We keep being asked for a sit-stand riser by people who work at an ordinary desk, at home or in a small office. It's a work top that stands on the desk they already have, sits low for typing in a chair, and comes up to standing height when they want it. It should take up no more than 750 x 450 mm of desk, handle and all, with at least 580 x 350 mm to work on. Folded, I want it under 70 mm high. Raised, the surface should be at least 360 mm above the desk.

It has to hold 10 kg anywhere on the top, at any height in between, and stay level within 2 degrees. Moving it shouldn't take more than 80 N of hand force, whether it's empty or has 5 kg on it. Letting it go should take one hand and 40 N at most. Many desks have no free socket, so no mains lead. It mustn't mark the desk. One person will carry it from room to room, so keep it under 9 kg.

Plan on 20,000 a year at a factory cost of about €60, packed. We're office furniture makers, and two things are tight. Our presses take sheet up to 3 mm, and the one welding booth can manage about five joints per riser at that volume. Anything beyond that has to be bought in or joined another way.

The designer's answer:

## Loads and heights to design for

I aim for a 650 x 400 mm top that moves from 61 to 400 mm, which leaves margin on every size in the brief. The moving weight is about 65 N, an estimate to be weighed. With 10 kg on top, the lift carries 165 N. A load at the edge above the feet puts 100 × 612/555 = 110 N on them, plus 40 N of own weight. A corner load can put all 150 N on one foot. At full height, 10 kg on the handle end puts all 100 + 77 = 177 N on the wheels.

## Rising 340 mm out of a 61 mm stack

| Layout | At the brief's limits | Verdict |
|---|---|---|
| Telescopic columns | 52 mm closed under an 18 mm board; with 15 mm of overlap a stage adds 37 mm, so 290 mm needs eight | Too many stages |
| Parallel swinging arms | 500 mm arms move the top 93 mm sideways and need a base | Top wanders |
| Scissor on a base frame | 1.6 m more tube, 1.3 kg, four more welded corners | Over five joints |
| Scissor standing on the desk | Caps at one end, wheels at the other | Chosen |

The legs are 513 mm between end pivots and swing from 1.6 to 43.6°. Legs of 450 mm would need 52° and cut the stance at full height from 403 to 302 mm.

All legs cross 235 mm from the top pivot and 278 mm from the bottom one, so the top stays parallel to the desk. Crossing at mid-length would raise the sliding bar's travel from 129 to 141 mm, beyond a 135 mm gas spring, and shorten the stance to 372 mm.

Folded, everything nests side by side: spring sleeve in the middle, inner legs 92 mm out, outer legs 145 mm out.

## Lift when the legs lie almost flat

The outer legs hinge under the right end. The inner legs' upper ends ride on a cross bar, which a gas spring pushes towards the hinges. Its lift is F × tan(angle)/1.09.

| Lift | Folded | Full height |
|---|---|---|
| Gas spring, 310 N folded, 150 N extended | 8 N | 131 N |
| Two torsion springs, 11.6 and 1.2 N m each | 45 N | 6 N |
| Together | 53 N | 137 N |

With the gas spring alone, 5 kg would need 115 − 8 = 107 N of hand. A stronger one would need 1,350 N folded, and would then lift over 500 N at the top. The torsion springs on the cross bar fill the gap. Together the springs lift less than 65 N folded, so the empty top stays down.

## Holding at any height without mains power

A ratchet holds only in steps, and an electric drive needs a socket. A rigid-locking gas spring stops anywhere and is also the lifter. Its gas must lie at the rod end, so that the load pushes the piston onto shut-in oil.

At 150 mm the torsion springs carry 36 of the 165 N, so the lock bears 1.09 × 129/0.206 = 680 N; at 105 mm it bears about 1,180 N. I specify 2,500 N with an overload valve. That limit, 1,250 N a side when both sides share evenly, sizes the pivots and brackets.

The spring is 460 mm long, but at full height only 209 mm lies between the top's left edge and the bar. So the cylinder lies in a sleeve that reaches 304 mm past the bar and draws it along. The rod passes through the bar's line, so the bar is two halves, welded to the sleeve.

## Pivots that can't meet in the middle

Folded, the crossing lies 20 mm under the board and the sleeve reaches down to 27.5 mm. A shaft across would hit it. Each outer leg therefore swings on a spacer that stands out from the inner leg: 1,250 N × 43 mm on an 11.9 mm journal with an 8.2 mm bore gives 420 MPa. That calls for quenched and tempered 42CrMo4. A load at a long edge can put nearly all 2,500 N on one side: up to 840 MPa, against a yield strength of about 900 and without the bolt's preload. This has to be worked out before release, and the journal made thicker if it fails.

The outer legs' ends are moulded and riveted in. Welded ends would add four joints. The lock's force presses the hinge plugs into the tubes, so the rivets don't carry it.

## Release under the left end

The handle presses the spring's release pin directly, without a cable. The pin needs 80 N at 17.5 mm from the pivot; fingers at 45 mm need 31 N.

## Pieces, materials and processes

| Pieces | Material | Process | What it asks |
|---|---|---|---|
| Top | MDF, 18 mm | Routed, painted white | All holes from below |
| Outer legs | S355 tube, 20 x 20 x 1.5 | Sawn, drilled, powder coated | Holes square to the faces |
| Inner legs; foot tube | S355; S235 | Sawn, notched, welded, coated | Close saddles, vent holes |
| Cross bar, sleeve | S355 | Milled, drilled, tapped, welded | Bearing faces away from welds |
| Rails | DC01, 1.52 mm | Progressive die | Inside radius of one thickness |
| Hinge and spring brackets | S235, 2.66 mm | Progressive die | The same |
| Pivot spacers | 42CrMo4 | Turned | Through bore |
| Axles | C10C | Cold headed, thread rolled | Plain round steps |
| Bearing tubes | S235 | Sawn | Stock tube |
| Torsion springs | Spring steel, 5.5 mm wire | Coiled | Wound tighter by load |
| Wheel forks, hinge plugs, handle | PA6-GF30 | Moulded | Cross holes cored |
| Wheels, rollers, bushes | Acetal | Moulded | Even walls |
| Posts | ABS | Moulded | Hollow, drafted |
| Post tips, foot caps, nut caps | TPE | Moulded | Grip by interference |

The €60 decides several of these. Flanged acetal bushes press straight into drilled tube in place of ball bearings. Wheels and hinges share one bearing tube and one M6 screw. Both bracket types share one sheet thickness.

## Bought parts

Gas spring, edge moulding, glide, ball seat, M5 inserts, bumpers, carrying strap, pins and standard fasteners. Inserts hold the three brackets that take the lock's force; tapping screws hold rails, posts and strap.

## Order of assembly

1. Weld the inner frame, and the bar to its sleeve; coat, then fit bushes and foot caps.
2. Pin the gas spring into the sleeve. Add glide, torsion springs, spring bracket and handle.
3. Lay this carriage between the inner legs; fit rollers, axles and rails.
4. Fit the outer legs, with their ends and wheels, on the spacers.
5. Fit edge moulding, inserts, bumpers, hinge brackets, carrying strap, and posts with their tips to the top.
6. Join top and frame at full height, where the torsion springs are nearly slack.

## Check against the brief

| Target | Verdict |
|---|---|
| Within 750 x 450 mm | Met: 677 x 400, with the handle |
| Surface 580 x 350 mm | Met: 650 x 400 over the edge strip |
| Folded under 70 mm | Met: 61.5 over the strip's lip |
| Raised 360 mm | Met: 400 |
| 10 kg at any height | Missed low down |
| 10 kg anywhere | Missed at the handle end, at full height; strength with the load at a long edge not shown: spacers to be worked out, then tested |
| Level within 2° | Parallel by geometry, and roller play adds 0.1°; tilt under a corner load to be tested |
| 80 N to move | 72 N empty at the top, 62 N with 5 kg at the bottom, without friction; to be tested. If friction takes more than the 8 N left at the top, the gas spring must be weaker |
| Release 40 N | Met by calculation: 31 N |
| No mains, no marks | Mains met: gas spring. Marks not shown: soft caps and tips, acetal wheels, to be tested under load on common desk surfaces |
| Under 9 kg | About 7.9 kg by adding up the pieces; to be weighed |
| Five welded joints, 3 mm sheet | Met: four, and 2.66 mm |
| €60 | Not costed; to be added up, with packing, before release; served by the shared parts, plastic bearings and missing base frame |

Weak spots:

- **Low heights.** At 90 mm, 1 mm of give at the bar drops the top 13 mm. I estimate that a top set below about 115 mm and then loaded with 10 kg settles onto its posts. I know no cheap cure in legs that fold this flat, so I ask the buyer: is it enough if 10 kg holds folded and from about 115 mm up?
- **Tipping.** At full height the top overhangs the wheels by 178 mm. 10 kg within about 65 mm of the handle end tips the riser: 98 N × 113 mm equals its own 77 N × 144 mm. Pushing the empty top down also needs a hand at each end. The legs must grow longer below the crossing, and full height come down towards 360 mm, until 10 kg on the very end stands with a margin; the posts' places, the springs' lift and the 115 mm put to the buyer, which longer legs raise, then have to be worked out again.
- **Carrying.** Left loose, the legs drop open somewhat when the folded riser is picked up. So a hook-and-loop strap is screwed under the top, above the folded foot tube, and is wrapped round that tube for transport. It has to hold up to 65 N: 53 N from the springs, and the 77 − 65 = 12 N of own weight that doesn't move with the top. I specify 100 N. It helps only if the carrier puts it on, so the riser needs a notice that says so, which isn't in the model yet.

Open points, not yet in the model that follows:

- Leg length and full height: hold up release.
- Low heights: release waits for the buyer's answer.
- Pivot spacers: strength to be worked out before release.
- Notice about the carrying strap: to be added before release.

design.py (build123d, millimetres) builds the pieces and their assembly, and ends with product, the parts list, where each made piece names the folder of its shop programs. Its other words: bodies: what moves as one, the first standing still; joins: how the copies of a body hold; joints: a tree, each at 0 in the pose drawn; holds_by: the pair that keeps a setting, or hand, or load; stops: copies that meet at the end of a range; loops: pins that close a linkage; followers: pushed along until they touch; springs: their two ends; order: each copy with the way it comes from, and how far; show: about six seconds of the product at work; set: formed after fitting; along: threaded on before the wire is fixed; in_place: wound, tied or threaded where it sits; carries: the load of its use; yearly: how many are made in a year; spec: the ratings, loads, sizes and flows of such a product. Part 1 of 2:

FILE: design.py
"""Sit-stand desk riser: a top on scissor legs. Under it lie a locking gas spring, which lifts most when the top is high,
and two torsion springs, which lift most when it is low."""
from math import acos, asin, atan2, cos, degrees, radians, sin, tan

from build123d import *


# Top
TOP_L, TOP_W, TOP_T, TOP_CORNER = 650, 400, 18, 25  # length and width over the edge strip
LOWEST, HIGHEST = 61, 400
STRIP_T, STRIP_LIP, STRIP_R = 4, 0.5, 3.5
SLOT_W, SLOT_DEPTH = 2.4, 7  # for the edge strip's spine
PILOT_D, PILOT_DEPTH, SCREW_HOLE = 3, 15, 4.5  # for ST4.2 pan-head screws
INSERT_D, INSERT_L, INSERT_HOLE, INSERT_DEPTH = 10, 12, 8, 14  # M5 inserts hold the brackets that take the lock's force
RECESS_X, RECESS_W, RECESS_R, RECESS_DEPTH = (-264, -97), 196, 10, 5  # the helper springs' coils travel in it
TRACK_END, TRACK_W = 182, 24  # the recess runs on as a track for the sleeve's glide
BUMPER_X, BUMPER_D, BUMPER_H = 40, 20, 12  # folded, they meet the inner legs, so that wheels and caps steady the top
POST_X, POST_Y, POST_D, POST_DRAFT, TIP_H, TIP_R = 301, 90, 26, 1, 13, 10
POST_WALL, POST_FLOOR, TIP_SPIGOT, TIP_CORE_D, TIP_FLOOR, TIP_RIB = 2.5, 3, 8, 15, 4, 0.4
STRAP_W, STRAP_T, STRAP_FOLD = 20, 2, 46  # the carrying strap is stowed in three layers

# Scissor
LEG, LEG_WALL, LEG_CORNER = 20, 1.5, 2.5
UPPER, LOWER = 235, 278  # from the crossing to the end pivots, alike on all legs so that the top stays level
ANGLE = 29.5
OUTER_Y, INNER_Y = 145, 92
HINGE_X, DROP = 225, 13.5  # hinges, cross bar and spring lie DROP under the board
WHEEL_D, WHEEL_W, WHEEL_WALL, WHEEL_RIM = 30, 12, 2.5, 3.5  # one diameter for wheels and foot caps
FOOT_D, FOOT_WALL, FOOT_L, CAP_L, CAP_END, CAP_R = 20, 1.5, 328, 23, 3, 1.5
FOOT_SADDLE = 5  # the inner legs are sawn off so far from the foot tube's axis
GROOVE_AT, GROOVE_W, GROOVE_DEPTH, NUB_R = 5, 3, 0.5, 2  # keep the caps on
VENT_D, VENT_AT, VENT_DROP = 4, 14, 4
LEG_END_R = 11.5  # the inner legs' upper ends swing clear of the board
FORK_REACH, PLUG_REACH, FORK_GAP, FORK_ROOT, RIVET_AT = 20, 12, 13, 3, 15
SPIGOT, SPIGOT_L, SPIGOT_WALL = 16.8, 26, 3
NUT_CAP_D, NUT_CAP_L, NUT_CAP_R = 20, 19, 9
SOCKET_FLATS, SOCKET_L, SOCKET_TIP_L, WASHER_RECESS = 13, 11, 4.5, 16.4  # for an ISO 7040 M8 nut on its washer

# Bearings and fits
BUSH_HOLE, BUSH_D, BUSH_L = 14, 14.1, 6  # a flanged bush is pressed into each wall of the leg
FLANGE_D, FLANGE_T = 17, 1
JOURNAL, BORE, END_PLAY = 11.9, 12.2, 0.3  # BORE: of bushes and rollers
TUBE_D, TUBE_WALL, TUBE_L, TUBE_HOLE = 10, 1.9, 21, 10.3  # the M6 screws clamp these tubes; wheels and hinge plugs turn on them
SPACER_D, SPACER_HOLE, SPACER_CHAMFER = 16, 12, 0.2
RIVET_HOLE, PIN_HOLE, M5_HOLE, M6_HOLE, M8_HOLE, ROD_HOLE, WASHER_T = 5, 5.2, 5.5, 6.4, 8.2, 10.6, 1.6
SINK_D, SINK_HOLE = 11.2, 7.3  # for ISO 10642 M5 heads
DRAFT, FILLET, CHAMFER, SQUEEZE = 0.6, 0.7, 0.5, 0.25  # SQUEEZE: of soft pieces, a side

# Rails, rollers and cross bar
RAIL_FROM, RAIL_TO, RAIL_Y, RAIL_T = -273, -91, 122, 1.52  # 16 gauge sheet
RAIL_UPPER, RAIL_LOWER, RAIL_SCREW_END, RAIL_SCREW_IN = 18.5, 8.5, 6, 13  # flanges and screws
ROLLER_D, ROLLER_W, ROLLER_WALL, ROLLER_PLAY = 23.8, 16, 2, 0.5
AXLE_HEAD_D, AXLE_HEAD_T, AXLE_RECESS, AXLE_KEY, AXLE_SOCKET = 16, 3.5, 4, 6, 4
AXLE_THREAD, AXLE_THREAD_L, AXLE_NECK_D, AXLE_NECK_L = 10, 14, 9, 3
BAR_D, BAR_SADDLE, BAR_SEAT_D, BAR_SEAT_L = 20, 11, 12, 12  # the axle's shank stands in the seat, and bears on its cone
BAR_RELIEF_D, BAR_RELIEF_L, BAR_CORE_D, BAR_CORE_L, BAR_THREAD_L, DRILL_CONE = 10.5, 16, 8.5, 38, 33, 31
SLEEVE_D, SLEEVE_WALL, SLEEVE_L, SLEEVE_NOSE = 28, 2, 320, 16
GLIDE_L, GLIDE_W, GLIDE_PIN_D = 20, 16, 6

# Helper springs
WIRE_D, COIL_R, COIL_Y, COILS, HOOK_R = 5.5, 14, (22, 70), 6, 11  # COILS: whole turns
SLEEVE_HOOKS, LEG_HOOK = (48, 60), 50  # from the cross bar; front and rear spring pass each other under the sleeve
HOOK_Y, PRELOAD = (-9, 94), 10

# Brackets
SHEET = 2.66  # 12 gauge
HINGE_W, HINGE_GAP, HINGE_DEPTH, HINGE_CORNER = 24, 21.6, 24, 11  # the gap takes the bearing tube, the paint and the fold's scatter
HINGE_BASE_L, HINGE_BASE_W, HINGE_SCREWS = 60, 16, (-20, 20)
HANDLE_X, HANDLE_DROP, LOBE_W, LOBE_R = -298, 31, 16, 7
WEB_X, WEB_TOP, WEB_DEPTH, CHEEK_GAP = 30, 3, 25, 26  # x from the handle's pivot, depths under the board
FEET_FROM, FEET_TO, FEET_Y, FEET_SCREWS = -15, 24, 62, ((17, 27), (17, 53))
STOP_DEPTHS = (7, 14)  # the handle's stop meets the cheeks' edges between these
RELIEF_W, RELIEF_DEPTH, RELIEF_R = 3, 7, 1.4  # between foot and web

# Gas spring and handle
ROD_D, CYLINDER_D, STROKE, EXTENDED, ROD_THREAD = 10, 22, 135, 460, 40  # EXTENDED: from the rod's tip to the eye
CYLINDER_L, CYLINDER_EYE, GUIDE_L, PISTON_L = 270, 282, 15, 8
GAS_L, FLOAT_L = 96, 10  # gas and floating piston lie round the rod, so that the load pushes the piston onto shut-in oil
PIN_D, PIN_L, PIN_PROUD, PIN_TRAVEL, PIN_SPARE = 4, 30, 7, 3.5, 1  # the valve is open after 2.5
ROD_TIP, PIN_GAP = 14, 0.5  # x from the handle's pivot; the rod's nuts set the gap to the handle
SEAT_D, SEAT_H, SEAT_MOUTH, BALL_R, SEAT_STACK = 21, 4.2, 18.5, 15, 6.2  # DIN 6319 ball seat: the rod swivels in the bracket
WAVE_T, WAVE_GAP = 0.5, 0.8  # a wave washer under the jam nut keeps the ball on its seat
BLADE_W, BLADE_Z, BLADE_FLAT, BLADE_R, BLADE_SWEEP, BLADE_RISE = 80, 3, 28, 25, 75, 24
NECK_L, FLARE_L, BLADE_CORNER = 16, 26, 12
HANDLE_WALL, RIB_T, HUB_D, HUB_W, NOSE_R, STOP_W = 4, 5, 13, 25.4, 5, 32


def leg_angle(height):
    return degrees(asin((height - TOP_T - DROP - WHEEL_D / 2) / (UPPER + LOWER)))


def bar_x(angle):
    return HINGE_X - 2 * UPPER * cos(radians(angle))


FOLDED, RAISED = leg_angle(LOWEST), leg_angle(HIGHEST)
UP_RIGHT = Vector(cos(radians(ANGLE)), 0, sin(radians(ANGLE)))
UP_LEFT = Vector(-UP_RIGHT.X, 0, UP_RIGHT.Z)
HINGE = Vector(HINGE_X, 0, WHEEL_D / 2 + (UPPER + LOWER) * UP_RIGHT.Z)
CROSSING = HINGE - UP_RIGHT * UPPER
WHEEL, FOOT, BAR = CROSSING - UP_RIGHT * LOWER, CROSSING - UP_LEFT * LOWER, CROSSING + UP_LEFT * UPPER
UNDER = HINGE.Z + DROP
EYE_AT = HANDLE_X + ROD_TIP + EXTENDED - bar_x(RAISED) + SLEEVE_NOSE  # along the sleeve, so that the spring is fully out at full height
OIL_FROM = GUIDE_L + GAS_L + FLOAT_L
HANDLE, EYE = Vector(HANDLE_X, 0, UNDER - HANDLE_DROP), BAR + (EYE_AT - SLEEVE_NOSE, 0, 0)
ARM = HANDLE_DROP - DROP
PULL = degrees(asin((PIN_GAP + PIN_TRAVEL) / ARM))
HEEL_END, HEEL_Z = WEB_X + SHEET + 1, HANDLE_DROP - WEB_DEPTH
BOARD_L, BOARD_W, BOARD_CORNER = TOP_L - 2 * STRIP_T, TOP_W - 2 * STRIP_T, TOP_CORNER - STRIP_T
POST_H = LOWEST - TOP_T - TIP_H
TIP_D = POST_D - 2 * POST_H * sin(radians(POST_DRAFT))
OUTER_ENDS = (FORK_REACH - LOWER, UPPER - PLUG_REACH)
RIVETS = (OUTER_ENDS[0] + RIVET_AT, OUTER_ENDS[1] - RIVET_AT)
BAR_END = INNER_Y - LEG / 2 - FLANGE_T - END_PLAY
ROLLER_Y = INNER_Y + LEG / 2 + FLANGE_T + END_PLAY
AXLE_Y = ROLLER_Y + ROLLER_W - AXLE_RECESS + END_PLAY
AXLE_SHANK = AXLE_Y - BAR_END + BAR_SEAT_L
AXLE_L = AXLE_SHANK + AXLE_NECK_L + AXLE_THREAD_L
COLLAR_L = OUTER_Y - INNER_Y - LEG - FLANGE_T - END_PLAY
INNER_JOURNAL = LEG - 0.2  # a little short: the bolt clamps the inner leg, and can't crush it
OUTER_JOURNAL = LEG + 2 * (FLANGE_T + END_PLAY)  # long, so that the outer leg stays free
RAIL_L, RAIL_H = RAIL_TO - RAIL_FROM, 2 * DROP + ROLLER_PLAY
RAIL_X, RAIL_SCREW_X = (RAIL_FROM + RAIL_TO) / 2, RAIL_L / 2 - RAIL_SCREW_END
SIDES = (-1, 1)  # odd copies stand in front, even ones behind
POSTS = [(i * POST_X, s * POST_Y) for i in SIDES for s in SIDES]
STRAP_X = HINGE_X + LOWER - UPPER  # above the folded foot tube
SCREWS = [  # x, y, and the thickness under the head
    *[(RAIL_X + i * RAIL_SCREW_X, s * (RAIL_Y - RAIL_SCREW_IN), RAIL_T) for i in SIDES for s in SIDES],
    *[(x, y, POST_FLOOR) for x, y in POSTS],
    (STRAP_X, 0, STRAP_T),
]
PILOTS = [(x, y) for x, y, _ in SCREWS]
HINGE_INSERTS = [(HINGE_X + x, s * OUTER_Y) for x in HINGE_SCREWS for s in SIDES]
FEET_INSERTS = [(HANDLE_X + x, s * y) for x, y in FEET_SCREWS for s in SIDES]
INSERTS = HINGE_INSERTS + FEET_INSERTS
ON_BASE = (Align.CENTER, Align.CENTER, Align.MIN)
HANGING = (Align.CENTER, Align.CENTER, Align.MAX)


def make_top():
    with BuildPart() as top:
        with BuildSketch():
            RectangleRounded(BOARD_L, BOARD_W, BOARD_CORNER)
        extrude(amount=TOP_T)
        with BuildSketch(Plane.XY.offset(TOP_T / 2)):
            RectangleRounded(BOARD_L, BOARD_W, BOARD_CORNER)
            offset(amount=-SLOT_DEPTH, mode=Mode.SUBTRACT)
        extrude(amount=SLOT_W / 2, both=True, mode=Mode.SUBTRACT)
        with BuildSketch():
            with Locations((RECESS_X[0], 0)):
                RectangleRounded(RECESS_X[1] - RECESS_X[0], RECESS_W, RECESS_R, align=(Align.MIN, Align.CENTER))
            SlotCenterPoint((0, 0), (TRACK_END, 0), TRACK_W)
        extrude(amount=RECESS_DEPTH, mode=Mode.SUBTRACT)
        with Locations(*PILOTS):
            Cylinder(PILOT_D / 2, PILOT_DEPTH, align=ON_BASE, mode=Mode.SUBTRACT)
        with Locations(*INSERTS):
            Cylinder(INSERT_HOLE / 2, INSERT_DEPTH, align=ON_BASE, mode=Mode.SUBTRACT)
    return top.part


def leg_tube(start, end):
    with BuildPart() as tube:
        with BuildSketch(Plane.YZ.offset(start)):
            RectangleRounded(LEG, LEG, LEG_CORNER)
            offset(amount=-LEG_WALL, mode=Mode.SUBTRACT)
        extrude(amount=end - start)
    return tube.part


def make_outer_leg():
    with BuildPart() as leg:
        add(leg_tube(*OUTER_ENDS))
        with Locations(Plane.XZ.offset(LEG / 2)):
            Hole(BUSH_HOLE / 2)
            with Locations(*[(x, 0) for x in RIVETS]):
                Hole(RIVET_HOLE / 2, LEG / 2)
    return leg.part


def make_inner_leg():
    with BuildPart() as leg:
        add(leg_tube(-UPPER - LEG_END_R, LOWER - FOOT_SADDLE))
        with BuildSketch(Plane.XZ):
            with Locations(((LOWER - UPPER) / 2, 0)):
                SlotCenterToCenter(UPPER + LOWER, 2 * LEG_END_R)
            for x, z, d in ((-UPPER, 0, BUSH_HOLE), (0, 0, SPACER_HOLE), (LOWER - VENT_AT, -VENT_DROP, VENT_D), (LOWER, 0, FOOT_D)):
                with Locations((x, z)):
                    Circle(d / 2, mode=Mode.SUBTRACT)
        extrude(amount=LEG, both=True, mode=Mode.INTERSECT)
    return leg.part


def make_foot_tube():
    with BuildPart() as tube:
        Cylinder(FOOT_D / 2, FOOT_L)
        chamfer(tube.edges().filter_by(GeomType.CIRCLE), CHAMFER)
        Hole(FOOT_D / 2 - FOOT_WALL)
        with BuildSketch(Plane.XZ), Locations(*[(FOOT_D / 2, s * (FOOT_L / 2 - GROOVE_AT)) for s in SIDES]):
            Rectangle(2 * GROOVE_DEPTH, GROOVE_W)
        revolve(axis=Axis.Z, mode=Mode.SUBTRACT)
    return tube.part


def make_foot_cap():
    with BuildPart() as cap:
        with BuildSketch():
            Circle(WHEEL_D / 2)
        extrude(amount=CAP_L, taper=DRAFT)
        fillet(cap.edges().sort_by(Axis.Z)[-1], CAP_R)
        Cylinder(FOOT_D / 2 - SQUEEZE, CAP_L - CAP_END, align=ON_BASE, mode=Mode.SUBTRACT)
        with Locations((0, 0, CAP_L - CAP_END - GROOVE_AT)), PolarLocations(FOOT_D / 2 - GROOVE_DEPTH + NUB_R, 4):
            Sphere(NUB_R)  # nubs for the tube's groove
    return cap.part


def make_leg_end(reach):
    """A round-nosed fork whose hollow spigot is riveted into the leg; the origin is on its screw."""
    with BuildPart() as end:
        with BuildSketch(Plane.XZ):
            SlotCenterPoint((reach, 0), (0, 0), LEG)
        extrude(amount=LEG / 2, both=True)
        fillet(end.edges().filter_by(Plane.XZ), LEG_CORNER)
        with BuildSketch():
            with Locations((reach, 0)):
                Rectangle(reach + LEG, LEG, align=(Align.MAX, Align.CENTER))
            with Locations((reach - FORK_ROOT, 0)):
                RectangleRounded(2 * LEG, FORK_GAP, FILLET, align=(Align.MAX, Align.CENTER), mode=Mode.SUBTRACT)
        extrude(amount=LEG / 2, both=True, taper=DRAFT, mode=Mode.INTERSECT)
        length = SPIGOT_L + FORK_ROOT - 1
        with BuildSketch(), Locations((reach + SPIGOT_L - length / 2, 0)):
            Rectangle(length, SPIGOT)
            RectangleRounded(length - 2 * SPIGOT_WALL, SPIGOT - 2 * SPIGOT_WALL, FILLET, mode=Mode.SUBTRACT)
        extrude(amount=SPIGOT / 2, both=True, taper=DRAFT)
        with BuildSketch(Plane.YZ.offset(reach)):  # relieved for the tube's inner corners
            Rectangle(LEG, LEG)
            RectangleRounded(SPIGOT + 0.1, SPIGOT + 0.1, LEG_WALL, mode=Mode.SUBTRACT)
        extrude(amount=SPIGOT_L, mode=Mode.SUBTRACT)
        with Locations(Plane.XZ):
            Hole(TUBE_HOLE / 2)
            with Locations((reach + RIVET_AT, 0)):
                Hole(RIVET_HOLE / 2)
    return end.part


def make_wheel_fork():
    return make_leg_end(FORK_REACH)


def make_hinge_plug():
    return make_leg_end(PLUG_REACH)


def spoked(d, width, bore, wall, rim, recess=0):
    """Hub, web and rim, cored out from both sides; the origin is in the middle."""
    r, z, hub, lean = d / 2, width / 2, bore / 2 + wall, 0.1
    with BuildPart() as wheel:
        with BuildSketch(Plane.XZ) as section:
            Polygon((bore / 2, 0), (r, 0), (r - lean, z - 1), (r - 1, z), (r - rim + lean, z), (r - rim, wall / 2),
                    (hub, wall / 2), (hub - lean, z), (bore / 2, z), align=None)
            fillet(section.vertices().group_by(Axis.Y)[1], FILLET)
            mirror(about=Plane.XZ)
        revolve(axis=Axis.Z)
        if recess:
            with Locations((0, 0, z)):
                Hole(hub + CHAMFER, recess)
    return wheel.part


def make_wheel():
    return spoked(WHEEL_D, WHEEL_W, TUBE_HOLE, WHEEL_WALL, WHEEL_RIM)


def make_roller():
    return spoked(ROLLER_D, ROLLER_W, BORE, ROLLER_WALL, ROLLER_WALL, AXLE_RECESS)


def make_bush():
    with BuildPart() as bush:
        Cylinder(FLANGE_D / 2, FLANGE_T, align=ON_BASE)
        with BuildSketch():
            Circle(BUSH_D / 2)
        extrude(amount=-BUSH_L, taper=DRAFT)
        chamfer(bush.edges().sort_by(Axis.Z)[0], END_PLAY)
        Hole(BORE / 2)
    return bush.part


def make_bearing_tube():
    with BuildPart() as tube:
        Cylinder(TUBE_D / 2, TUBE_L)
        Hole(TUBE_D / 2 - TUBE_WALL)
    return tube.part


def make_pivot_spacer():
    with BuildPart() as spacer:
        Cylinder(SPACER_D / 2, COLLAR_L, align=ON_BASE)
        Cylinder(JOURNAL / 2, INNER_JOURNAL, align=HANGING)
        Cylinder(JOURNAL / 2, COLLAR_L + OUTER_JOURNAL, align=ON_BASE)
        chamfer([spacer.edges().sort_by(Axis.Z)[i] for i in (0, -1)], SPACER_CHAMFER)
        Hole(M8_HOLE / 2)
    return spacer.part


def make_nut_cap():
    with BuildPart() as cap:
        with BuildSketch():
            Circle(NUT_CAP_D / 2)
        extrude(amount=NUT_CAP_L, taper=DRAFT)
        fillet(cap.edges().sort_by(Axis.Z)[-1], NUT_CAP_R)
        with BuildSketch():
            RegularPolygon(SOCKET_FLATS / 2 - SQUEEZE, 6, major_radius=False)
        extrude(amount=SOCKET_L, mode=Mode.SUBTRACT)
        Cylinder(8 / 2 - SQUEEZE, SOCKET_L + SOCKET_TIP_L, align=ON_BASE, mode=Mode.SUBTRACT)  # the M8 thread bites into it
        Cylinder(WASHER_RECESS / 2, WASHER_T + END_PLAY, align=ON_BASE, mode=Mode.SUBTRACT)  # covers the washer
    return cap.part


def axle_outline(thread_d):
    """Half of the axle's section, as radius and height."""
    head, shank, neck, tip = AXLE_HEAD_D / 2, JOURNAL / 2, AXLE_NECK_D / 2, thread_d / 2
    thread = [(0, -AXLE_L), (tip - CHAMFER, -AXLE_L), (tip, CHAMFER - AXLE_L), (tip, AXLE_THREAD_L - AXLE_L), (neck, AXLE_THREAD_L + CHAMFER - AXLE_L)]
    shoulder = [(neck, -AXLE_SHANK - (shank - neck) * tan(radians(DRILL_CONE))), (shank, -AXLE_SHANK)]
    return [*thread, *shoulder, (shank, 0), (head, 0), (head, AXLE_HEAD_T - CHAMFER), (head - CHAMFER, AXLE_HEAD_T), (0, AXLE_HEAD_T)]


def make_axle():  # a shoulder screw, through roller and inner leg into the cross bar
    with BuildPart() as axle:
        with BuildSketch(Plane.XZ):
            Polygon(*axle_outline(AXLE_THREAD), align=None)
        revolve(axis=Axis.Z)
        with BuildSketch(Plane.XY.offset(AXLE_HEAD_T)):
            RegularPolygon(AXLE_KEY / 2, 6, major_radius=False)
        extrude(amount=-AXLE_SOCKET, mode=Mode.SUBTRACT)
    return axle.part


def make_cross_bar():  # one half, welded to the sleeve
    with BuildPart() as bar:
        with BuildSketch(Plane.YZ.offset(BAR_SADDLE)):
            Circle(BAR_D / 2)
        extrude(amount=BAR_END - BAR_SADDLE)
        Hole(SLEEVE_D / 2)
        with BuildSketch(), Locations((BAR_END, 0)):
            for d, depth in ((BAR_SEAT_D, BAR_SEAT_L), (BAR_RELIEF_D, BAR_RELIEF_L), (BAR_CORE_D, BAR_CORE_L)):
                Polygon((0, 0), (0, d / 2), (-depth, d / 2), (-depth - d / 2 * tan(radians(DRILL_CONE)), 0), align=None)
            Rectangle(BAR_THREAD_L, AXLE_THREAD / 2, align=(Align.MAX, Align.MIN))
        revolve(axis=Axis.X, mode=Mode.SUBTRACT)
    return bar.part


def make_sleeve():  # the spring's cylinder lies in it and draws the cross bar along by the pin
    with BuildPart() as sleeve:
        Cylinder(SLEEVE_D / 2, SLEEVE_L, align=ON_BASE)
        Hole(SLEEVE_D / 2 - SLEEVE_WALL)
        with Locations(Plane.XZ), Locations((0, EYE_AT)):
            Hole(M8_HOLE / 2)
        with Locations(Plane.ZY.offset(SLEEVE_D / 2)), Locations((EYE_AT, 0)):
            Hole(GLIDE_PIN_D / 2, SLEEVE_D / 2)
    return sleeve.part


def helper_legs(side):
    """A helper spring seen from the front: its hooks under the sleeve and on the inner leg, where its legs leave the coil, and the coil's degrees."""
    hooks = [Vector(SLEEVE_HOOKS[side > 0], 0, -(SLEEVE_D + WIRE_D) / 2), Vector(LEG_HOOK, 0, (LEG + WIRE_D) / 2).rotate(Axis.Y, ANGLE)]
    angles = [degrees(atan2(hook.Z, hook.X) + way * acos(COIL_R / hook.length)) for hook, way in zip(hooks, (1, -1))]
    return hooks, [Vector(COIL_R, 0, 0).rotate(Axis.Y, -a) for a in angles], 360 * COILS + (angles[1] - angles[0]) % 360

def helper_spring(side):
    """A torsion spring on the cross bar, wound tighter as the legs fold: 1 N m at full height, 12 folded. The pair lifts less than
    the empty top weighs, so that it stays down."""
    hooks, roots, wind = helper_legs(side)
    across, length = Vector(0, side, 0), COIL_Y[1] - COIL_Y[0]
    coil = Plane(across * COIL_Y[0], roots[0], across) * Helix(length * 360 / wind, length, COIL_R, lefthand=side > 0)
    with BuildPart() as spring:
        with BuildLine() as wire:
            add(coil)
            for end, (hook, root, y, tip) in enumerate(zip(hooks, roots, COIL_Y, HOOK_Y)):
                leg = FilletPolyline(root + (hook - root) / 20 + across * y, hook + across * y, hook + across * tip, radius=HOOK_R)
                Spline(coil @ end, leg @ 0, tangents=((coil % end) * SIDES[end], leg % 0))
        with BuildSketch(Plane(hooks[0] + across * HOOK_Y[0], z_dir=across)):
            Circle(WIRE_D / 2)
        sweep(path=wire.wire())
    return spring.part


def make_front_helper_spring():
    return helper_spring(-1)


def make_rear_helper_spring():
    return helper_spring(1)


def channel(width, depth, t):
    """The section of a bent U whose back lies on the x axis and whose flanges stand up."""
    with BuildSketch() as section:
        with Locations((0, depth)):
            RectangleRounded(width, 2 * depth, 2 * t)
        offset(amount=-t, mode=Mode.SUBTRACT)
        Rectangle(width, depth, align=(Align.CENTER, Align.MIN), mode=Mode.INTERSECT)
    return section.sketch

def make_rail():
    """The web lies on z = 0; the flange at +y goes against the board."""
    with BuildPart() as rail:
        with BuildSketch(Plane.YZ):
            add(channel(RAIL_H, RAIL_UPPER, RAIL_T))
            with Locations((0, RAIL_LOWER)):
                Rectangle(RAIL_H, RAIL_UPPER, align=(Align.MAX, Align.MIN), mode=Mode.SUBTRACT)
        extrude(amount=RAIL_L / 2, both=True)
        with Locations(Plane.XZ), Locations(*[(i * RAIL_SCREW_X, RAIL_SCREW_IN) for i in SIDES]):
            Hole(SCREW_HOLE / 2)
    return rail.part


def make_hinge_bracket():
    """The base lies on z = 0, with the cheeks up."""
    with BuildPart() as bracket:
        with BuildSketch(Plane.YZ):
            add(channel(HINGE_GAP + 2 * SHEET, HINGE_DEPTH, SHEET))
        extrude(amount=HINGE_W / 2, both=True)
        with BuildSketch(Plane.XZ):
            RectangleRounded(HINGE_W, 2 * HINGE_DEPTH, HINGE_CORNER)
            with Locations((0, DROP)):
                Circle(M6_HOLE / 2, mode=Mode.SUBTRACT)
        extrude(amount=HINGE_GAP, both=True, mode=Mode.INTERSECT)
        Box(HINGE_BASE_L, HINGE_BASE_W, SHEET, align=ON_BASE)
        with Locations(*[(x, 0, SHEET) for x in HINGE_SCREWS]):
            CounterSinkHole(SINK_HOLE / 2, SINK_D / 2, counter_sink_angle=90)
    return bracket.part


# The lower edge of the spring bracket's cheek: x from the handle's pivot, depth under the board, corner radius
CHEEK = [(WEB_X - 2 * SHEET, WEB_DEPTH, 0), *[(-s * LOBE_W / 2, HANDLE_DROP + LOBE_R, LOBE_R) for s in SIDES], (FEET_FROM, STOP_DEPTHS[1], 0)]


def make_spring_bracket():
    """The web takes the rod, the cheeks the handle; the origin is on the board, above the handle's pivot."""
    with BuildPart() as bracket:
        with BuildSketch(Plane((WEB_X + SHEET, 0, 0), x_dir=(0, 1, 0), z_dir=(0, 0, 1))):
            add(channel(CHEEK_GAP + 2 * SHEET, WEB_X + SHEET - FEET_FROM, SHEET))
        extrude(amount=-HANDLE_DROP - LOBE_R)
        with BuildSketch(Plane.XZ) as side:
            web = [(FEET_TO + RELIEF_W, -WEB_TOP), (WEB_X + SHEET, -WEB_TOP), (WEB_X + SHEET, -WEB_DEPTH)]
            Polygon((FEET_FROM, -2 * SHEET), (FEET_TO + RELIEF_W, -2 * SHEET), *web, *[(x, -z) for x, z, _ in CHEEK], align=None)
            fillet(side.vertices().group_by(Axis.Y)[0], LOBE_R)
            with Locations((FEET_TO + RELIEF_W / 2, 0)):
                RectangleRounded(RELIEF_W, 2 * RELIEF_DEPTH, RELIEF_R, mode=Mode.SUBTRACT)
            with Locations((0, -HANDLE_DROP)):
                Circle(PIN_HOLE / 2, mode=Mode.SUBTRACT)
        extrude(amount=CHEEK_GAP, both=True, mode=Mode.INTERSECT)
        with BuildSketch(Plane.YZ.offset(FEET_FROM)):
            with Locations((CHEEK_GAP / 2 + FEET_Y, -FEET_Y)):
                RectangleRounded(2 * FEET_Y, 2 * FEET_Y, 2 * SHEET)
            offset(amount=-SHEET, mode=Mode.SUBTRACT)
            Rectangle(FEET_Y, 2 * SHEET, align=(Align.MIN, Align.MAX), mode=Mode.INTERSECT)
            mirror(about=Plane.YZ)
        extrude(amount=FEET_TO - FEET_FROM)
        with Locations(*[(x, s * y) for x, y in FEET_SCREWS for s in SIDES]):
            Hole(M5_HOLE / 2)
        with Locations(Plane.YZ), Locations((0, -DROP)):
            Hole(ROD_HOLE / 2)
    return bracket.part


def make_handle():
    """A curved paddle on a hub. Its rib carries the nose that presses the pin, and the heel that it rests on."""
    nose_x, reach = ROD_TIP - PIN_PROUD - PIN_GAP - NOSE_R, BLADE_FLAT + BLADE_R + HANDLE_WALL
    stop_x = FEET_FROM + CHEEK_GAP / 2 * tan(radians(DRAFT))
    stop_foot, stop_top = BLADE_Z - FEET_FROM * sin(radians(PULL)), HANDLE_DROP - STOP_DEPTHS[0]
    with BuildPart() as handle:
        with BuildSketch(Plane.XZ):
            with BuildLine() as curve:
                Line((0, BLADE_Z), (-BLADE_FLAT, BLADE_Z))
                JernArc((-BLADE_FLAT, BLADE_Z), (-1, 0), BLADE_R, -BLADE_SWEEP)
            SlotArc(curve.wire(), HANDLE_WALL)
        extrude(amount=BLADE_W / 2, both=True, taper=DRAFT)
        with BuildSketch():
            Polygon((0, 0), (0, HUB_W / 2), (-NECK_L, HUB_W / 2), (-FLARE_L, BLADE_W / 2), (-reach, BLADE_W / 2), (-reach, 0), align=None)
            mirror(about=Plane.XZ)
        extrude(amount=BLADE_R, mode=Mode.INTERSECT)
        with BuildSketch(Plane.YZ):
            RectangleRounded(BLADE_W, 2 * BLADE_RISE, BLADE_CORNER)
        extrude(amount=-reach, mode=Mode.INTERSECT)
        with BuildSketch(Plane.XZ):
            Circle(HUB_D / 2)
        extrude(amount=HUB_W / 2, both=True, taper=DRAFT)
        with BuildSketch(Plane.XZ):
            heel = [(0, 0), (0, CHAMFER - HUB_D / 2), (HUB_D, CHAMFER - HUB_D / 2), (HEEL_END, HEEL_Z - RIB_T), (HEEL_END, HEEL_Z), (RIB_T, HEEL_Z)]
            back = [(RIB_T, ARM), (0, ARM + HANDLE_WALL), (stop_x - 2 * HANDLE_WALL + 1, ARM), (stop_x - HANDLE_WALL + 1, BLADE_Z)]
            Polygon(*heel, *back, align=None)
            with Locations((nose_x, ARM)):
                Circle(NOSE_R)
        extrude(amount=RIB_T / 2, both=True, taper=DRAFT)
        with BuildSketch(Plane.XZ), Locations(Rot(0, 0, PULL) * Pos(stop_x, stop_foot)):  # lies flat on the bracket's cheeks at full pull
            Rectangle(HANDLE_WALL, stop_top - stop_foot, align=(Align.MAX, Align.MIN))
        extrude(amount=STOP_W / 2, both=True, taper=DRAFT)
        with BuildSketch(Plane.XZ):
            Circle(PIN_HOLE / 2)
        extrude(amount=HUB_W / 2, both=True, taper=-DRAFT, mode=Mode.SUBTRACT)
    return handle.part


def make_post():
    with BuildPart() as post:
        with BuildSketch():
            Circle(POST_D / 2)
        extrude(amount=POST_H, taper=POST_DRAFT)
        with BuildSketch(Plane.XY.offset(POST_H)):
            Circle(TIP_D / 2 - POST_WALL)
        extrude(amount=POST_FLOOR - POST_H, taper=DRAFT, mode=Mode.SUBTRACT)
        fillet(post.edges().group_by(Axis.Z)[1], 2 * FILLET)
        Hole(SCREW_HOLE / 2)
    return post.part


def make_post_tip():
    with BuildPart() as tip:
        with BuildSketch():
            Circle(TIP_D / 2)
        extrude(amount=TIP_H, taper=2 * POST_DRAFT)
        fillet(tip.edges().sort_by(Axis.Z)[-1], TIP_R)
        Cylinder(TIP_D / 2 - POST_WALL, TIP_SPIGOT, align=HANGING)
        with PolarLocations(TIP_D / 2 - POST_WALL + TIP_RIB - 1, 12):  # ribs that grip the post's bore
            Cylinder(1, TIP_SPIGOT, align=HANGING)
        with BuildSketch(Plane.XY.offset(-TIP_SPIGOT)):
            Circle(TIP_CORE_D / 2)
        extrude(amount=TIP_SPIGOT + TIP_H - TIP_FLOOR, taper=3 * POST_DRAFT, mode=Mode.SUBTRACT)
    return tip.part


# Bought parts


def make_edge_strip():
    """T-moulding, laid round the board; its ends meet in the middle of the right edge."""
    with BuildPart() as strip:
        with BuildSketch():
            RectangleRounded(TOP_L, TOP_W, TOP_CORNER)
        extrude(amount=TOP_T + 2 * STRIP_LIP)
        fillet(strip.edges().filter_by(Plane.XY), STRIP_R)
        with BuildSketch():
            RectangleRounded(BOARD_L, BOARD_W, BOARD_CORNER)
        extrude(amount=TOP_T + 2 * STRIP_LIP, mode=Mode.SUBTRACT)
        with BuildSketch(Plane.XY.offset(TOP_T / 2 + STRIP_LIP)):  # the spine, drawn without its barbs
            RectangleRounded(BOARD_L, BOARD_W, BOARD_CORNER)
            offset(amount=1 - SLOT_DEPTH, mode=Mode.SUBTRACT)
        extrude(amount=SLOT_W / 2 + SQUEEZE, both=True)
        with Locations((TOP_L / 2, 0)):
            Box(2 * TOP_CORNER, 0.3, 2 * TOP_T, align=ON_BASE, mode=Mode.SUBTRACT)
    return strip.part


def make_spring_cylinder():
    with BuildPart() as cylinder:
        Cylinder(CYLINDER_D / 2, CYLINDER_L, align=ON_BASE)
        with BuildSketch(Plane.XZ), Locations((0, CYLINDER_EYE)):
            SlotCenterPoint((0, -10), (0, 0), 16)
            Circle(M8_HOLE / 2, mode=Mode.SUBTRACT)
        extrude(amount=6, both=True)
        Cylinder(ROD_D / 2 + 0.05, OIL_FROM, align=ON_BASE, mode=Mode.SUBTRACT)
        with Locations((0, 0, OIL_FROM)):
            Cylinder(CYLINDER_D / 2 - 1.5, STROKE + PISTON_L, align=ON_BASE, mode=Mode.SUBTRACT)
    return cylinder.part


def make_spring_rod():  # its piston meets the end of the oil chamber at full height
    length = EXTENDED - CYLINDER_EYE + OIL_FROM
    with BuildPart() as rod:
        Cylinder(ROD_D / 2, length, align=ON_BASE)
        with Locations((0, 0, length)):
            Cylinder(CYLINDER_D / 2 - 1.55, PISTON_L, align=ON_BASE)
        Cylinder(PIN_D / 2 + 0.05, PIN_L + PIN_TRAVEL + PIN_SPARE, align=ON_BASE, mode=Mode.SUBTRACT)
        with Locations((0, 0, PIN_L - 2)):
            Cylinder(3.05, 2 + PIN_TRAVEL + PIN_SPARE, align=ON_BASE, mode=Mode.SUBTRACT)
    return rod.part


def make_release_pin():
    with BuildPart() as pin:
        with Locations((0, 0, PIN_L)):
            Cylinder(PIN_D / 2, PIN_L + PIN_PROUD, align=HANGING)
            Cylinder(3, 2, align=HANGING)
    return pin.part


def make_clevis_pin(d, length, grip):  # grooved for a DIN 6799 clip
    head, height, groove = {5: (8, 2, 4), 8: (14, 3, 6)}[d]
    with BuildPart() as pin:
        Cylinder(head / 2, height, align=ON_BASE)
        Cylinder(d / 2, length, align=HANGING)
        with BuildSketch(Plane.XY.offset(-grip)):
            Circle(d / 2)
            Circle(groove / 2, mode=Mode.SUBTRACT)
        extrude(amount=-0.75, mode=Mode.SUBTRACT)
    return pin.part


def make_e_clip(groove):
    outside, mouth = {4: (9, 3.3), 6: (12, 5.2)}[groove]
    with BuildPart() as clip:
        Cylinder(outside / 2, 0.7, align=ON_BASE)
        Hole(groove / 2)
        Box(outside, mouth, 2, align=(Align.MIN, Align.CENTER, Align.CENTER), mode=Mode.SUBTRACT)
    return clip.part


def make_button_screw(d, length):
    head, height, key = {5: (9.5, 2.75, 3), 6: (10.5, 3.3, 4), 8: (14, 4.4, 5)}[d]
    with BuildPart() as screw:
        with BuildSketch(Plane.XZ):
            with BuildLine():
                Polyline((0.7 * key, height), (0, height), (0, -length), (d / 2, -length), (d / 2, 0), (head / 2, 0), (head / 2, 0.5))
                RadiusArc((head / 2, 0.5), (0.7 * key, height), -0.6 * head)
            make_face()
        revolve(axis=Axis.Z)
        with BuildSketch(Plane.XY.offset(height)):
            RegularPolygon(key / 2, 6, major_radius=False)
        extrude(amount=-0.6 * height, mode=Mode.SUBTRACT)
    return screw.part


def make_nut(d, nylon=True):
    flats, height, collar = {6: (10, 5.2, 7), 8: (13, 6.8, 9.2), 10: (16, 8.4, 11.4)}[d]
    with BuildPart() as nut:
        with BuildSketch():
            RegularPolygon(flats / 2, 6, major_radius=False)
        extrude(amount=height)
        if nylon:
            Cylinder(0.44 * flats, collar, align=ON_BASE)
        Hole(d / 2)
    return nut.part


def make_washer(d):
    bore, thickness = {6: (6.4, WASHER_T), 8: (8.4, WASHER_T), 10: (10.5, WAVE_T)}[d]
    with BuildPart() as washer:
        Cylinder(d, thickness, align=ON_BASE)
        Hole(bore / 2)
    return washer.part


def make_rod_seat():
    with BuildPart() as seat:
        Cylinder(SEAT_D / 2, SEAT_H, align=ON_BASE)
        with Locations((0, 0, SEAT_H)):
            CounterSinkHole(6, SEAT_MOUTH / 2, counter_sink_angle=120)
    return seat.part


def make_rod_washer():  # drawn as it lies in the seat's cone
    with BuildPart() as washer:
        Cylinder(SEAT_D / 2, SEAT_STACK, align=ON_BASE)
        with Locations((0, 0, SEAT_H - SEAT_MOUTH / 2 * tan(radians(30)) + BALL_R / cos(radians(30)))):
            Sphere(BALL_R, mode=Mode.INTERSECT)
        Hole(5.25)
    return washer.part


def make_glide():  # bears on the board against the helper springs' torque; the origin is on the sleeve's axis
    with BuildPart() as glide:
        with BuildSketch(Plane.XY.offset(DROP + RECESS_DEPTH)):
            RectangleRounded(GLIDE_L, GLIDE_W, 4)
        extrude(amount=-DROP)
        chamfer(glide.edges().group_by(Axis.Z)[-1], 1)
        Cylinder(SLEEVE_D / 2, GLIDE_L, rotation=(0, 90, 0), mode=Mode.SUBTRACT)
        with Locations((0, 0, SLEEVE_D / 2)):
            Cylinder(GLIDE_PIN_D / 2 + 0.05, 9)
    return glide.part


def make_bumper():
    with BuildPart() as bumper:
        Cone(0.42 * BUMPER_D, BUMPER_D / 2, BUMPER_H, align=HANGING)
    return bumper.part


def make_insert():
    with BuildPart() as insert:
        Cylinder(INSERT_D / 2, INSERT_L, align=HANGING)
        CounterSinkHole(2.5, 3.2, counter_sink_angle=90)
    return insert.part


def make_carrying_strap():  # drawn stowed, folded onto itself; wrapped round the foot tube, it keeps the legs shut
    with BuildPart() as strap:
        Box(STRAP_W, STRAP_W, STRAP_T, align=ON_BASE)
        with Locations((-STRAP_W / 2, 0, 0)):
            Box(STRAP_FOLD, STRAP_W, 3 * STRAP_T, align=(Align.MAX, Align.CENTER, Align.MIN))
        Hole(SCREW_HOLE / 2)
    return strap.part


def make_board_screw():
    with BuildPart() as screw:
        Cylinder(4, 3.4, align=ON_BASE)
        fillet(screw.edges().sort_by(Axis.Z)[-1], 1.8)
        Cylinder(2.1, 16, align=HANGING)
        chamfer(screw.edges().sort_by(Axis.Z)[0], 1.7)
    return screw.part


def make_sunk_screw():
    with BuildPart() as screw:
        with BuildSketch(Plane.XZ):
            Polygon((0, 0), (0, -12), (2.5, -12), (2.5, -3.1), (SINK_D / 2, 0), align=None)
        revolve(axis=Axis.Z)
    return screw.part


def make_rivet():
    with BuildPart() as rivet:
        Cylinder(4.75, 1.3, align=ON_BASE)
        fillet(rivet.edges().sort_by(Axis.Z)[-1], 1.1)
        grip = (LEG - SPIGOT) / 2 + SPIGOT_WALL
        Cylinder(2.4, grip, align=HANGING)
        with Locations((0, 0, -grip)):
            Cylinder(3.3, 3, align=HANGING)
        Hole(1.5)
    return rivet.part


def outward(axis, y):
    """A place on each side of the riser, y from its middle, with z pointing away from the middle."""
    return [Pos(axis.X, s * y, axis.Z) * Rot(-90 * s, 0, 0) for s in SIDES]


def inward(axis, y):
    return [place * Rot(180, 0, 0) for place in outward(axis, y)]


def on_rod(x):
    """A place on the spring's axis, with z along it."""
    return Pos(x, 0, BAR.Z) * Rot(0, 90, 0)


def under_top(x, y, depth=0):
    return Pos(x, y, UNDER - depth) * Rot(180, 0, 0)


if __name__ == "__main__":
    outer = [Pos(CROSSING + (0, s * OUTER_Y, 0)) * Rot(0, -ANGLE, 0) * Rot(90 + 90 * s, 0, 0) for s in SIDES]
    inner = [Pos(CROSSING + (0, s * INNER_Y, 0)) * Rot(0, ANGLE, 0) for s in SIDES]
    rails = [Pos(RAIL_X, s * RAIL_Y, UNDER - RAIL_H / 2) * Rot(0, 0, 90 - 90 * s) * Rot(90, 0, 0) for s in SIDES]
    outer_out, outer_in, inner_out, inner_in = OUTER_Y + LEG / 2, OUTER_Y - LEG / 2, INNER_Y + LEG / 2, INNER_Y - LEG / 2
    spacer_end, hinge_cheek, handle_cheek = inner_out + COLLAR_L + OUTER_JOURNAL, HINGE_GAP / 2 + SHEET, CHEEK_GAP / 2 + SHEET
    wheel_out, wheel_in, web = OUTER_Y + TUBE_L / 2, OUTER_Y - TUBE_L / 2, HANDLE_X + WEB_X
    bush, board_screw = make_bush(), make_board_screw()
    assembly = Compound(children=[
        Pos(0, 0, UNDER) * make_top(),  # Top-1
        Pos(0, 0, UNDER - STRIP_LIP) * make_edge_strip(),  # Edge strip-1
        *[p * make_outer_leg() for p in outer],  # Outer leg
        *[p * make_inner_leg() for p in inner],  # Inner leg
        outward(FOOT, 0)[0] * make_foot_tube(),  # Foot tube-1
        *[p * make_foot_cap() for p in outward(FOOT, FOOT_L / 2 + CAP_END - CAP_L)],  # Foot cap
        *[p * Pos(-LOWER, 0, 0) * make_wheel_fork() for p in outer],  # Wheel fork
        *[p * Pos(UPPER, 0, 0) * Rot(0, 0, 180) * make_hinge_plug() for p in outer],  # Hinge plug
        *[p * Pos(x, -LEG / 2, 0) * Rot(90, 0, 0) * make_rivet() for x in RIVETS for p in outer],  # Rivet
        *[p * make_wheel() for p in outward(WHEEL, OUTER_Y)],  # Wheel
        *[p * make_bearing_tube() for p in outward(WHEEL, OUTER_Y) + outward(HINGE, OUTER_Y)],  # Bearing tube
        *[p * make_washer(6) for p in outward(WHEEL, wheel_out) + inward(WHEEL, wheel_in)],  # Wheel washer
        *[p * make_button_screw(6, 35) for p in outward(WHEEL, wheel_out + WASHER_T)],  # Wheel screw
        *[p * make_nut(6) for p in inward(WHEEL, wheel_in - WASHER_T)],  # Wheel nut
        *[p * bush for p in outward(CROSSING, outer_out) + inward(CROSSING, outer_in)],  # Bush
        *[p * bush for p in outward(BAR, inner_out) + inward(BAR, inner_in)],  # Bush
        *[p * make_pivot_spacer() for p in outward(CROSSING, inner_out)],  # Pivot spacer
        *[p * make_washer(8) for p in outward(CROSSING, spacer_end) + inward(CROSSING, inner_in)],  # Pivot washer
        *[p * make_button_screw(8, 90) for p in outward(CROSSING, spacer_end + WASHER_T)],  # Pivot bolt
        *[p * make_nut(8) for p in inward(CROSSING, inner_in - WASHER_T)],  # Pivot nut
        *[p * make_nut_cap() for p in inward(CROSSING, inner_in)],  # Nut cap
        *[under_top(HINGE_X, s * OUTER_Y) * make_hinge_bracket() for s in SIDES],  # Hinge bracket
        *[p * make_button_screw(6, 35) for p in outward(HINGE, OUTER_Y + hinge_cheek)],  # Hinge screw
        *[p * make_nut(6) for p in inward(HINGE, OUTER_Y - hinge_cheek)],  # Hinge nut
        *[p * make_rail() for p in rails],  # Rail
        *[p * make_roller() for p in outward(BAR, ROLLER_Y + ROLLER_W / 2)],  # Roller
        *[p * make_axle() for p in outward(BAR, AXLE_Y)],  # Axle
        *[Pos(BAR) * Rot(0, 90, 0) * Rot(0, 0, 90 * s) * make_cross_bar() for s in SIDES],  # Cross bar
        on_rod(BAR.X - SLEEVE_NOSE) * make_sleeve(),  # Sleeve-1
        Pos(EYE) * make_glide(),  # Glide-1
        Pos(BAR) * make_front_helper_spring(),  # Front helper spring-1
        Pos(BAR) * make_rear_helper_spring(),  # Rear helper spring-1
        on_rod(EYE.X - CYLINDER_EYE) * make_spring_cylinder(),  # Gas spring cylinder-1
        on_rod(HANDLE_X + ROD_TIP) * make_spring_rod(),  # Gas spring rod-1
        on_rod(HANDLE_X + ROD_TIP) * make_release_pin(),  # Release pin-1
        outward(EYE, SLEEVE_D / 2)[0] * make_clevis_pin(8, 32, SLEEVE_D + END_PLAY),  # Eye pin-1
        outward(EYE, SLEEVE_D / 2 + END_PLAY)[1] * make_e_clip(6),  # Eye pin clip-1

        Pos(HANDLE_X, 0, UNDER) * make_spring_bracket(),  # Spring bracket-1
        on_rod(web + SHEET) * make_rod_seat(),  # Rod seat-1
        on_rod(web + SHEET) * make_rod_washer(),  # Rod washer-1
        on_rod(web + SHEET + SEAT_STACK) * Rot(0, 0, 90) * make_nut(10, nylon=False),  # Rod nut-1
        on_rod(web - WAVE_T) * make_washer(10),  # Wave washer-1
        on_rod(web - WAVE_GAP) * Rot(180, 0, 90) * make_nut(10),  # Jam nut-1
        Pos(HANDLE) * make_handle(),  # Handle-1
        outward(HANDLE, handle_cheek)[0] * make_clevis_pin(5, 35, 2 * handle_cheek + END_PLAY),  # Handle pin-1
        outward(HANDLE, handle_cheek + END_PLAY)[1] * make_e_clip(4),  # Handle pin clip-1
        *[under_top(x, y) * make_post() for x, y in POSTS],  # Post
        *[under_top(x, y, POST_H) * make_post_tip() for x, y in POSTS],  # Post tip
        under_top(STRAP_X, 0) * make_carrying_strap(),  # Carrying strap-1
        *[under_top(*at) * board_screw for at in SCREWS],  # Board screw
        *[Pos(BUMPER_X, s * INNER_Y, UNDER) * make_bumper() for s in SIDES],  # Bumper
        *[under_top(*at) * make_insert() for at in INSERTS],  # Insert
        *[under_top(*at, SHEET) * make_sunk_screw() for at in HINGE_INSERTS],  # Countersunk screw

        *[under_top(*at, SHEET) * make_button_screw(5, 12) for at in FEET_INSERTS],  # Bracket screw
    ])


def copies(name, first=1, last=2):
    return [f"{name}-{n}" for n in range(first, last + 1)]


def put(what, way, travel=40):
    return {"put": [what] if isinstance(what, str) else what, "from": list(way), "travel": travel}


def made(name, material, finish, **more):
    return {name: {"folder": name.lower().replace(" ", "_"), "material": material, "finish": finish, **more}}


def thread(male, d, pitch, start, end):
    return {"male": male, "d": d, "pitch": pitch, "from": start, "to": end}


LEFT, RIGHT, FRONT, BACK, BELOW, ABOVE = (-1, 0, 0), (1, 0, 0), (0, -1, 0), (0, 1, 0), (0, 0, -1), (0, 0, 1)
PAIRS = ((1, FRONT, BACK), (2, BACK, FRONT))  # number of the copy, its outer side, its inner side
PAINT, PLASTIC, ZINC = "white paint", "white plastic", "zinc steel"
GAS_SPRING = (f"rigid-locking gas spring {ROD_D}/{CYLINDER_D}, rigid in compression (gas at the rod end), stroke {STROKE}, extended {EXTENDED}, "
              "150 N rising to 325 N, lock rated 2500 N in compression with overload valve, M10x1 rod with release pin")
HELPERS = ("Front helper spring-1", "Rear helper spring-1")
ACROSS = (0, 1, 0)
RATED_LOAD = 100  # newtons, 10 kg on the top

product = {
    "name": "Sit-stand desk riser",
    "yearly": 20000,
    "pieces": {
        **made("Top", "MDF", PAINT),
        **made("Outer leg", "structural steel S355", PAINT),
        **made("Inner leg", "structural steel S355", PAINT),
        **made("Foot tube", "mild steel S235", PAINT),
        **made("Cross bar", "structural steel S355", PAINT, threads=[thread(False, AXLE_THREAD, 1.5, [BAR_END - BAR_RELIEF_L, 0, 0], [BAR_END - BAR_THREAD_L, 0, 0])]),
        **made("Sleeve", "structural steel S355", PAINT),
        **made("Rail", "steel DC01", PAINT),
        **made("Hinge bracket", "mild steel S235", PAINT),
        **made("Spring bracket", "mild steel S235", ZINC),
        **made("Pivot spacer", "alloy steel 42CrMo4", PAINT),
        **made("Bearing tube", "mild steel S235", ZINC),
        **made("Axle", "cold-heading steel C10C", ZINC, threads=[thread(True, AXLE_THREAD, 1.5, [0, 0, -AXLE_L], [0, 0, AXLE_THREAD_L - AXLE_L])]),
        **made("Front helper spring", "spring steel", "blackened steel"),
        **made("Rear helper spring", "spring steel", "blackened steel"),
        **made("Wheel fork", "PA6-GF30", PLASTIC),
        **made("Hinge plug", "PA6-GF30", PLASTIC),
        **made("Handle", "PA6-GF30", PLASTIC),
        **made("Wheel", "acetal (POM)", PLASTIC),
        **made("Roller", "acetal (POM)", PLASTIC),
        **made("Bush", "acetal (POM)", PLASTIC),
        **made("Foot cap", "TPE", PLASTIC),
        **made("Nut cap", "TPE", PLASTIC),
        **made("Post", "ABS", PLASTIC),
        **made("Post tip", "TPE", PLASTIC),
        "Edge strip": {"bought": "soft T-moulding for 18 mm board, by the metre", "material": "TPE", "finish": PLASTIC, "grams": 220},
        "Gas spring cylinder": {"bought": GAS_SPRING, "material": "steel", "finish": "black paint", "grams": 330},
        "Gas spring rod": {"bought": GAS_SPRING, "material": "steel", "finish": "chrome", "grams": 155, "threads": [thread(True, ROD_D, 1, [0, 0, 0], [0, 0, ROD_THREAD])]},
        "Release pin": {"bought": GAS_SPRING, "material": "steel", "finish": "chrome", "grams": 5},
        "Rivet": {"bought": "blind rivet ISO 15977 4.8x10", "material": "aluminium", "finish": "aluminium", "grams": 1, "set": True},
        "Wheel screw": {"bought": "ISO7380 M6x35", "finish": ZINC},
        "Wheel washer": {"bought": "ISO7089 M6"},
        "Wheel nut": {"bought": "ISO7040 M6"},
        "Hinge screw": {"bought": "ISO7380 M6x35", "finish": ZINC},
        "Hinge nut": {"bought": "ISO7040 M6"},
        "Pivot bolt": {"bought": "ISO7380 M8x90", "finish": ZINC},
        "Pivot washer": {"bought": "ISO7089 M8"},
        "Pivot nut": {"bought": "ISO7040 M8"},
        "Glide": {"bought": "saddle glide for 28 mm tube, with 6 mm pin", "material": "PA6", "finish": PLASTIC, "grams": 2},
        "Eye pin": {"bought": "grooved clevis pin 8x32", "material": "steel", "finish": ZINC, "grams": 16},
        "Eye pin clip": {"bought": "DIN6799 6"},
        "Rod seat": {"bought": "conical seat DIN 6319 D 12", "material": "steel", "finish": "blackened steel", "grams": 6},
        "Rod washer": {"bought": "spherical washer DIN 6319 C 10.5", "material": "steel", "finish": "blackened steel", "grams": 5},
        "Wave washer": {"bought": "DIN137 M10"},
        "Rod nut": {"bought": "ISO4032 M10x1"},  # the fine-pitch form, ISO 8673; set with medium thread lock
        "Jam nut": {"bought": "ISO10511 M10x1"},  # the fine-pitch form, ISO 10512
        "Handle pin": {"bought": "grooved clevis pin 5x35", "material": "steel", "finish": ZINC, "grams": 6},
        "Handle pin clip": {"bought": "DIN6799 4"},
        "Board screw": {"bought": "TAPPING 4.2x16"},
        "Carrying strap": {"bought": "hook-and-loop strap 20x160 with steel eyelet, to hold 100 N as a loop", "material": "PA6", "finish": PLASTIC, "grams": 4},
        "Bumper": {"bought": "FOOT 20x12"},
        "Insert": {"bought": "screw-in threaded insert for wood, M5, 10x12", "material": "steel", "finish": ZINC, "grams": 4,
                   "threads": [thread(True, INSERT_D, -2.5, [0, 0, 0], [0, 0, -INSERT_L]), thread(False, 5, 0.8, [0, 0, 0], [0, 0, -INSERT_L])]},
        "Countersunk screw": {"bought": "ISO10642 M5x12"},
        "Bracket screw": {"bought": "ISO7380 M5x12"},
    },
    "bodies": {
        "feet": copies("Foot cap"),
        "inner frame": ["Foot tube-1", *copies("Inner leg"), *copies("Bush", 5, 8), *copies("Pivot spacer"),
                        *copies("Pivot bolt"), *copies("Pivot washer", 1, 4), *copies("Pivot nut"), *copies("Nut cap")],
        "outer legs": [*copies("Outer leg"), *copies("Wheel fork"), *copies("Hinge plug"), *copies("Rivet", 1, 4), *copies("Bush", 1, 4),
                       *copies("Bearing tube"), *copies("Wheel screw"), *copies("Wheel washer", 1, 4), *copies("Wheel nut")],
        "top": ["Top-1", "Edge strip-1", *copies("Rail"), *copies("Hinge bracket"), *copies("Hinge screw"), *copies("Hinge nut"), *copies("Bearing tube", 3, 4),
                "Spring bracket-1", "Gas spring rod-1", "Rod seat-1", "Rod washer-1", "Rod nut-1", "Wave washer-1", "Jam nut-1", "Handle pin-1", "Handle pin clip-1",
                *copies("Post", 1, 4), *copies("Post tip", 1, 4), "Carrying strap-1", *copies("Board screw", 1, 9), *copies("Bumper"),
                *copies("Insert", 1, 8), *copies("Countersunk screw", 1, 4), *copies("Bracket screw", 1, 4)],
        "carriage": ["Sleeve-1", *copies("Cross bar"), *copies("Axle"), "Glide-1", *HELPERS, "Gas spring cylinder-1", "Eye pin-1", "Eye pin clip-1"],
        "handle": ["Handle-1"],
        "release pin": ["Release pin-1"],
        **{f"wheel {n}": [f"Wheel-{n}"] for n in (1, 2)},
        **{f"roller {n}": [f"Roller-{n}"] for n in (1, 2)},
    },
    "joins": [
        ["Edge strip-1", "Top-1", "press"],  # its barbed spine, in the slot
        *[[leg, "Foot tube-1", "weld"] for leg in copies("Inner leg")],  # MIG
        *[[bar, "Sleeve-1", "weld"] for bar in copies("Cross bar")],  # MIG
        *[[f"Rivet-{n}", f"Wheel fork-{n}", "stake"] for n in (1, 2)],  # blind rivets: the mandrel upsets them inside the spigot
        *[[f"Rivet-{n + 2}", f"Hinge plug-{n}", "stake"] for n in (1, 2)],
        *[[f"Bush-{n}", leg, "press"] for n, leg in enumerate(2 * copies("Outer leg") + 2 * copies("Inner leg"), 1)],
        ["Glide-1", "Sleeve-1", "press"],
        *[[bumper, "Top-1", "glue"] for bumper in copies("Bumper")],  # self-adhesive
        *[[f"Nut cap-{n}", f"Pivot nut-{n}", "press"] for n in (1, 2)],
        *[[f"Post tip-{n}", f"Post-{n}", "press"] for n in range(1, 5)],
    ],
    "joints": [
        # The caps are tight on the foot tube and roll 11 mm on the desk as it turns
        {"name": "lift", "type": "hinge", "on": "feet", "moves": "inner frame", "at": FOOT, "axis": ACROSS, "range": [FOLDED - ANGLE, RAISED - ANGLE]},
        {"name": "scissor", "type": "hinge", "on": "inner frame", "moves": "outer legs", "at": CROSSING, "axis": ACROSS, "range": [2 * (ANGLE - RAISED), 2 * (ANGLE - FOLDED)]},
        {"name": "top hinge", "type": "hinge", "on": "outer legs", "moves": "top", "at": HINGE, "axis": ACROSS, "range": [FOLDED - ANGLE, RAISED - ANGLE]},
        {"name": "stroke", "type": "slide", "on": "top", "moves": "carriage", "at": BAR, "axis": RIGHT, "range": [bar_x(FOLDED) - BAR.X, bar_x(RAISED) - BAR.X],
         "holds_by": ["Gas spring cylinder-1", "Gas spring rod-1"]},
        {"name": "release", "type": "hinge", "on": "top", "moves": "handle", "at": HANDLE, "axis": ACROSS, "range": [0, PULL], "holds_by": "hand"},
        {"name": "valve", "type": "slide", "on": "top", "moves": "release pin", "at": (HANDLE_X + ROD_TIP, 0, BAR.Z), "axis": RIGHT, "range": [0, PIN_TRAVEL]},
        *[{"name": f"wheel {n}", "type": "hinge", "on": "outer legs", "moves": f"wheel {n}", "at": WHEEL + Vector(out) * OUTER_Y, "axis": ACROSS} for n, out, _ in PAIRS],
        *[{"name": f"roller {n}", "type": "hinge", "on": "carriage", "moves": f"roller {n}", "at": BAR + Vector(out) * ROLLER_Y, "axis": ACROSS} for n, out, _ in PAIRS],
    ],
    "loops": [
        {"between": ["carriage", "inner frame"], "at": BAR, "axis": ACROSS},
        {"type": "slot", "between": ["feet", "outer legs"], "at": WHEEL, "axis": ACROSS, "along": RIGHT},
    ],
    "followers": [{"joint": "valve", "between": ["Release pin-1", "Handle-1"], "toward": -1}],
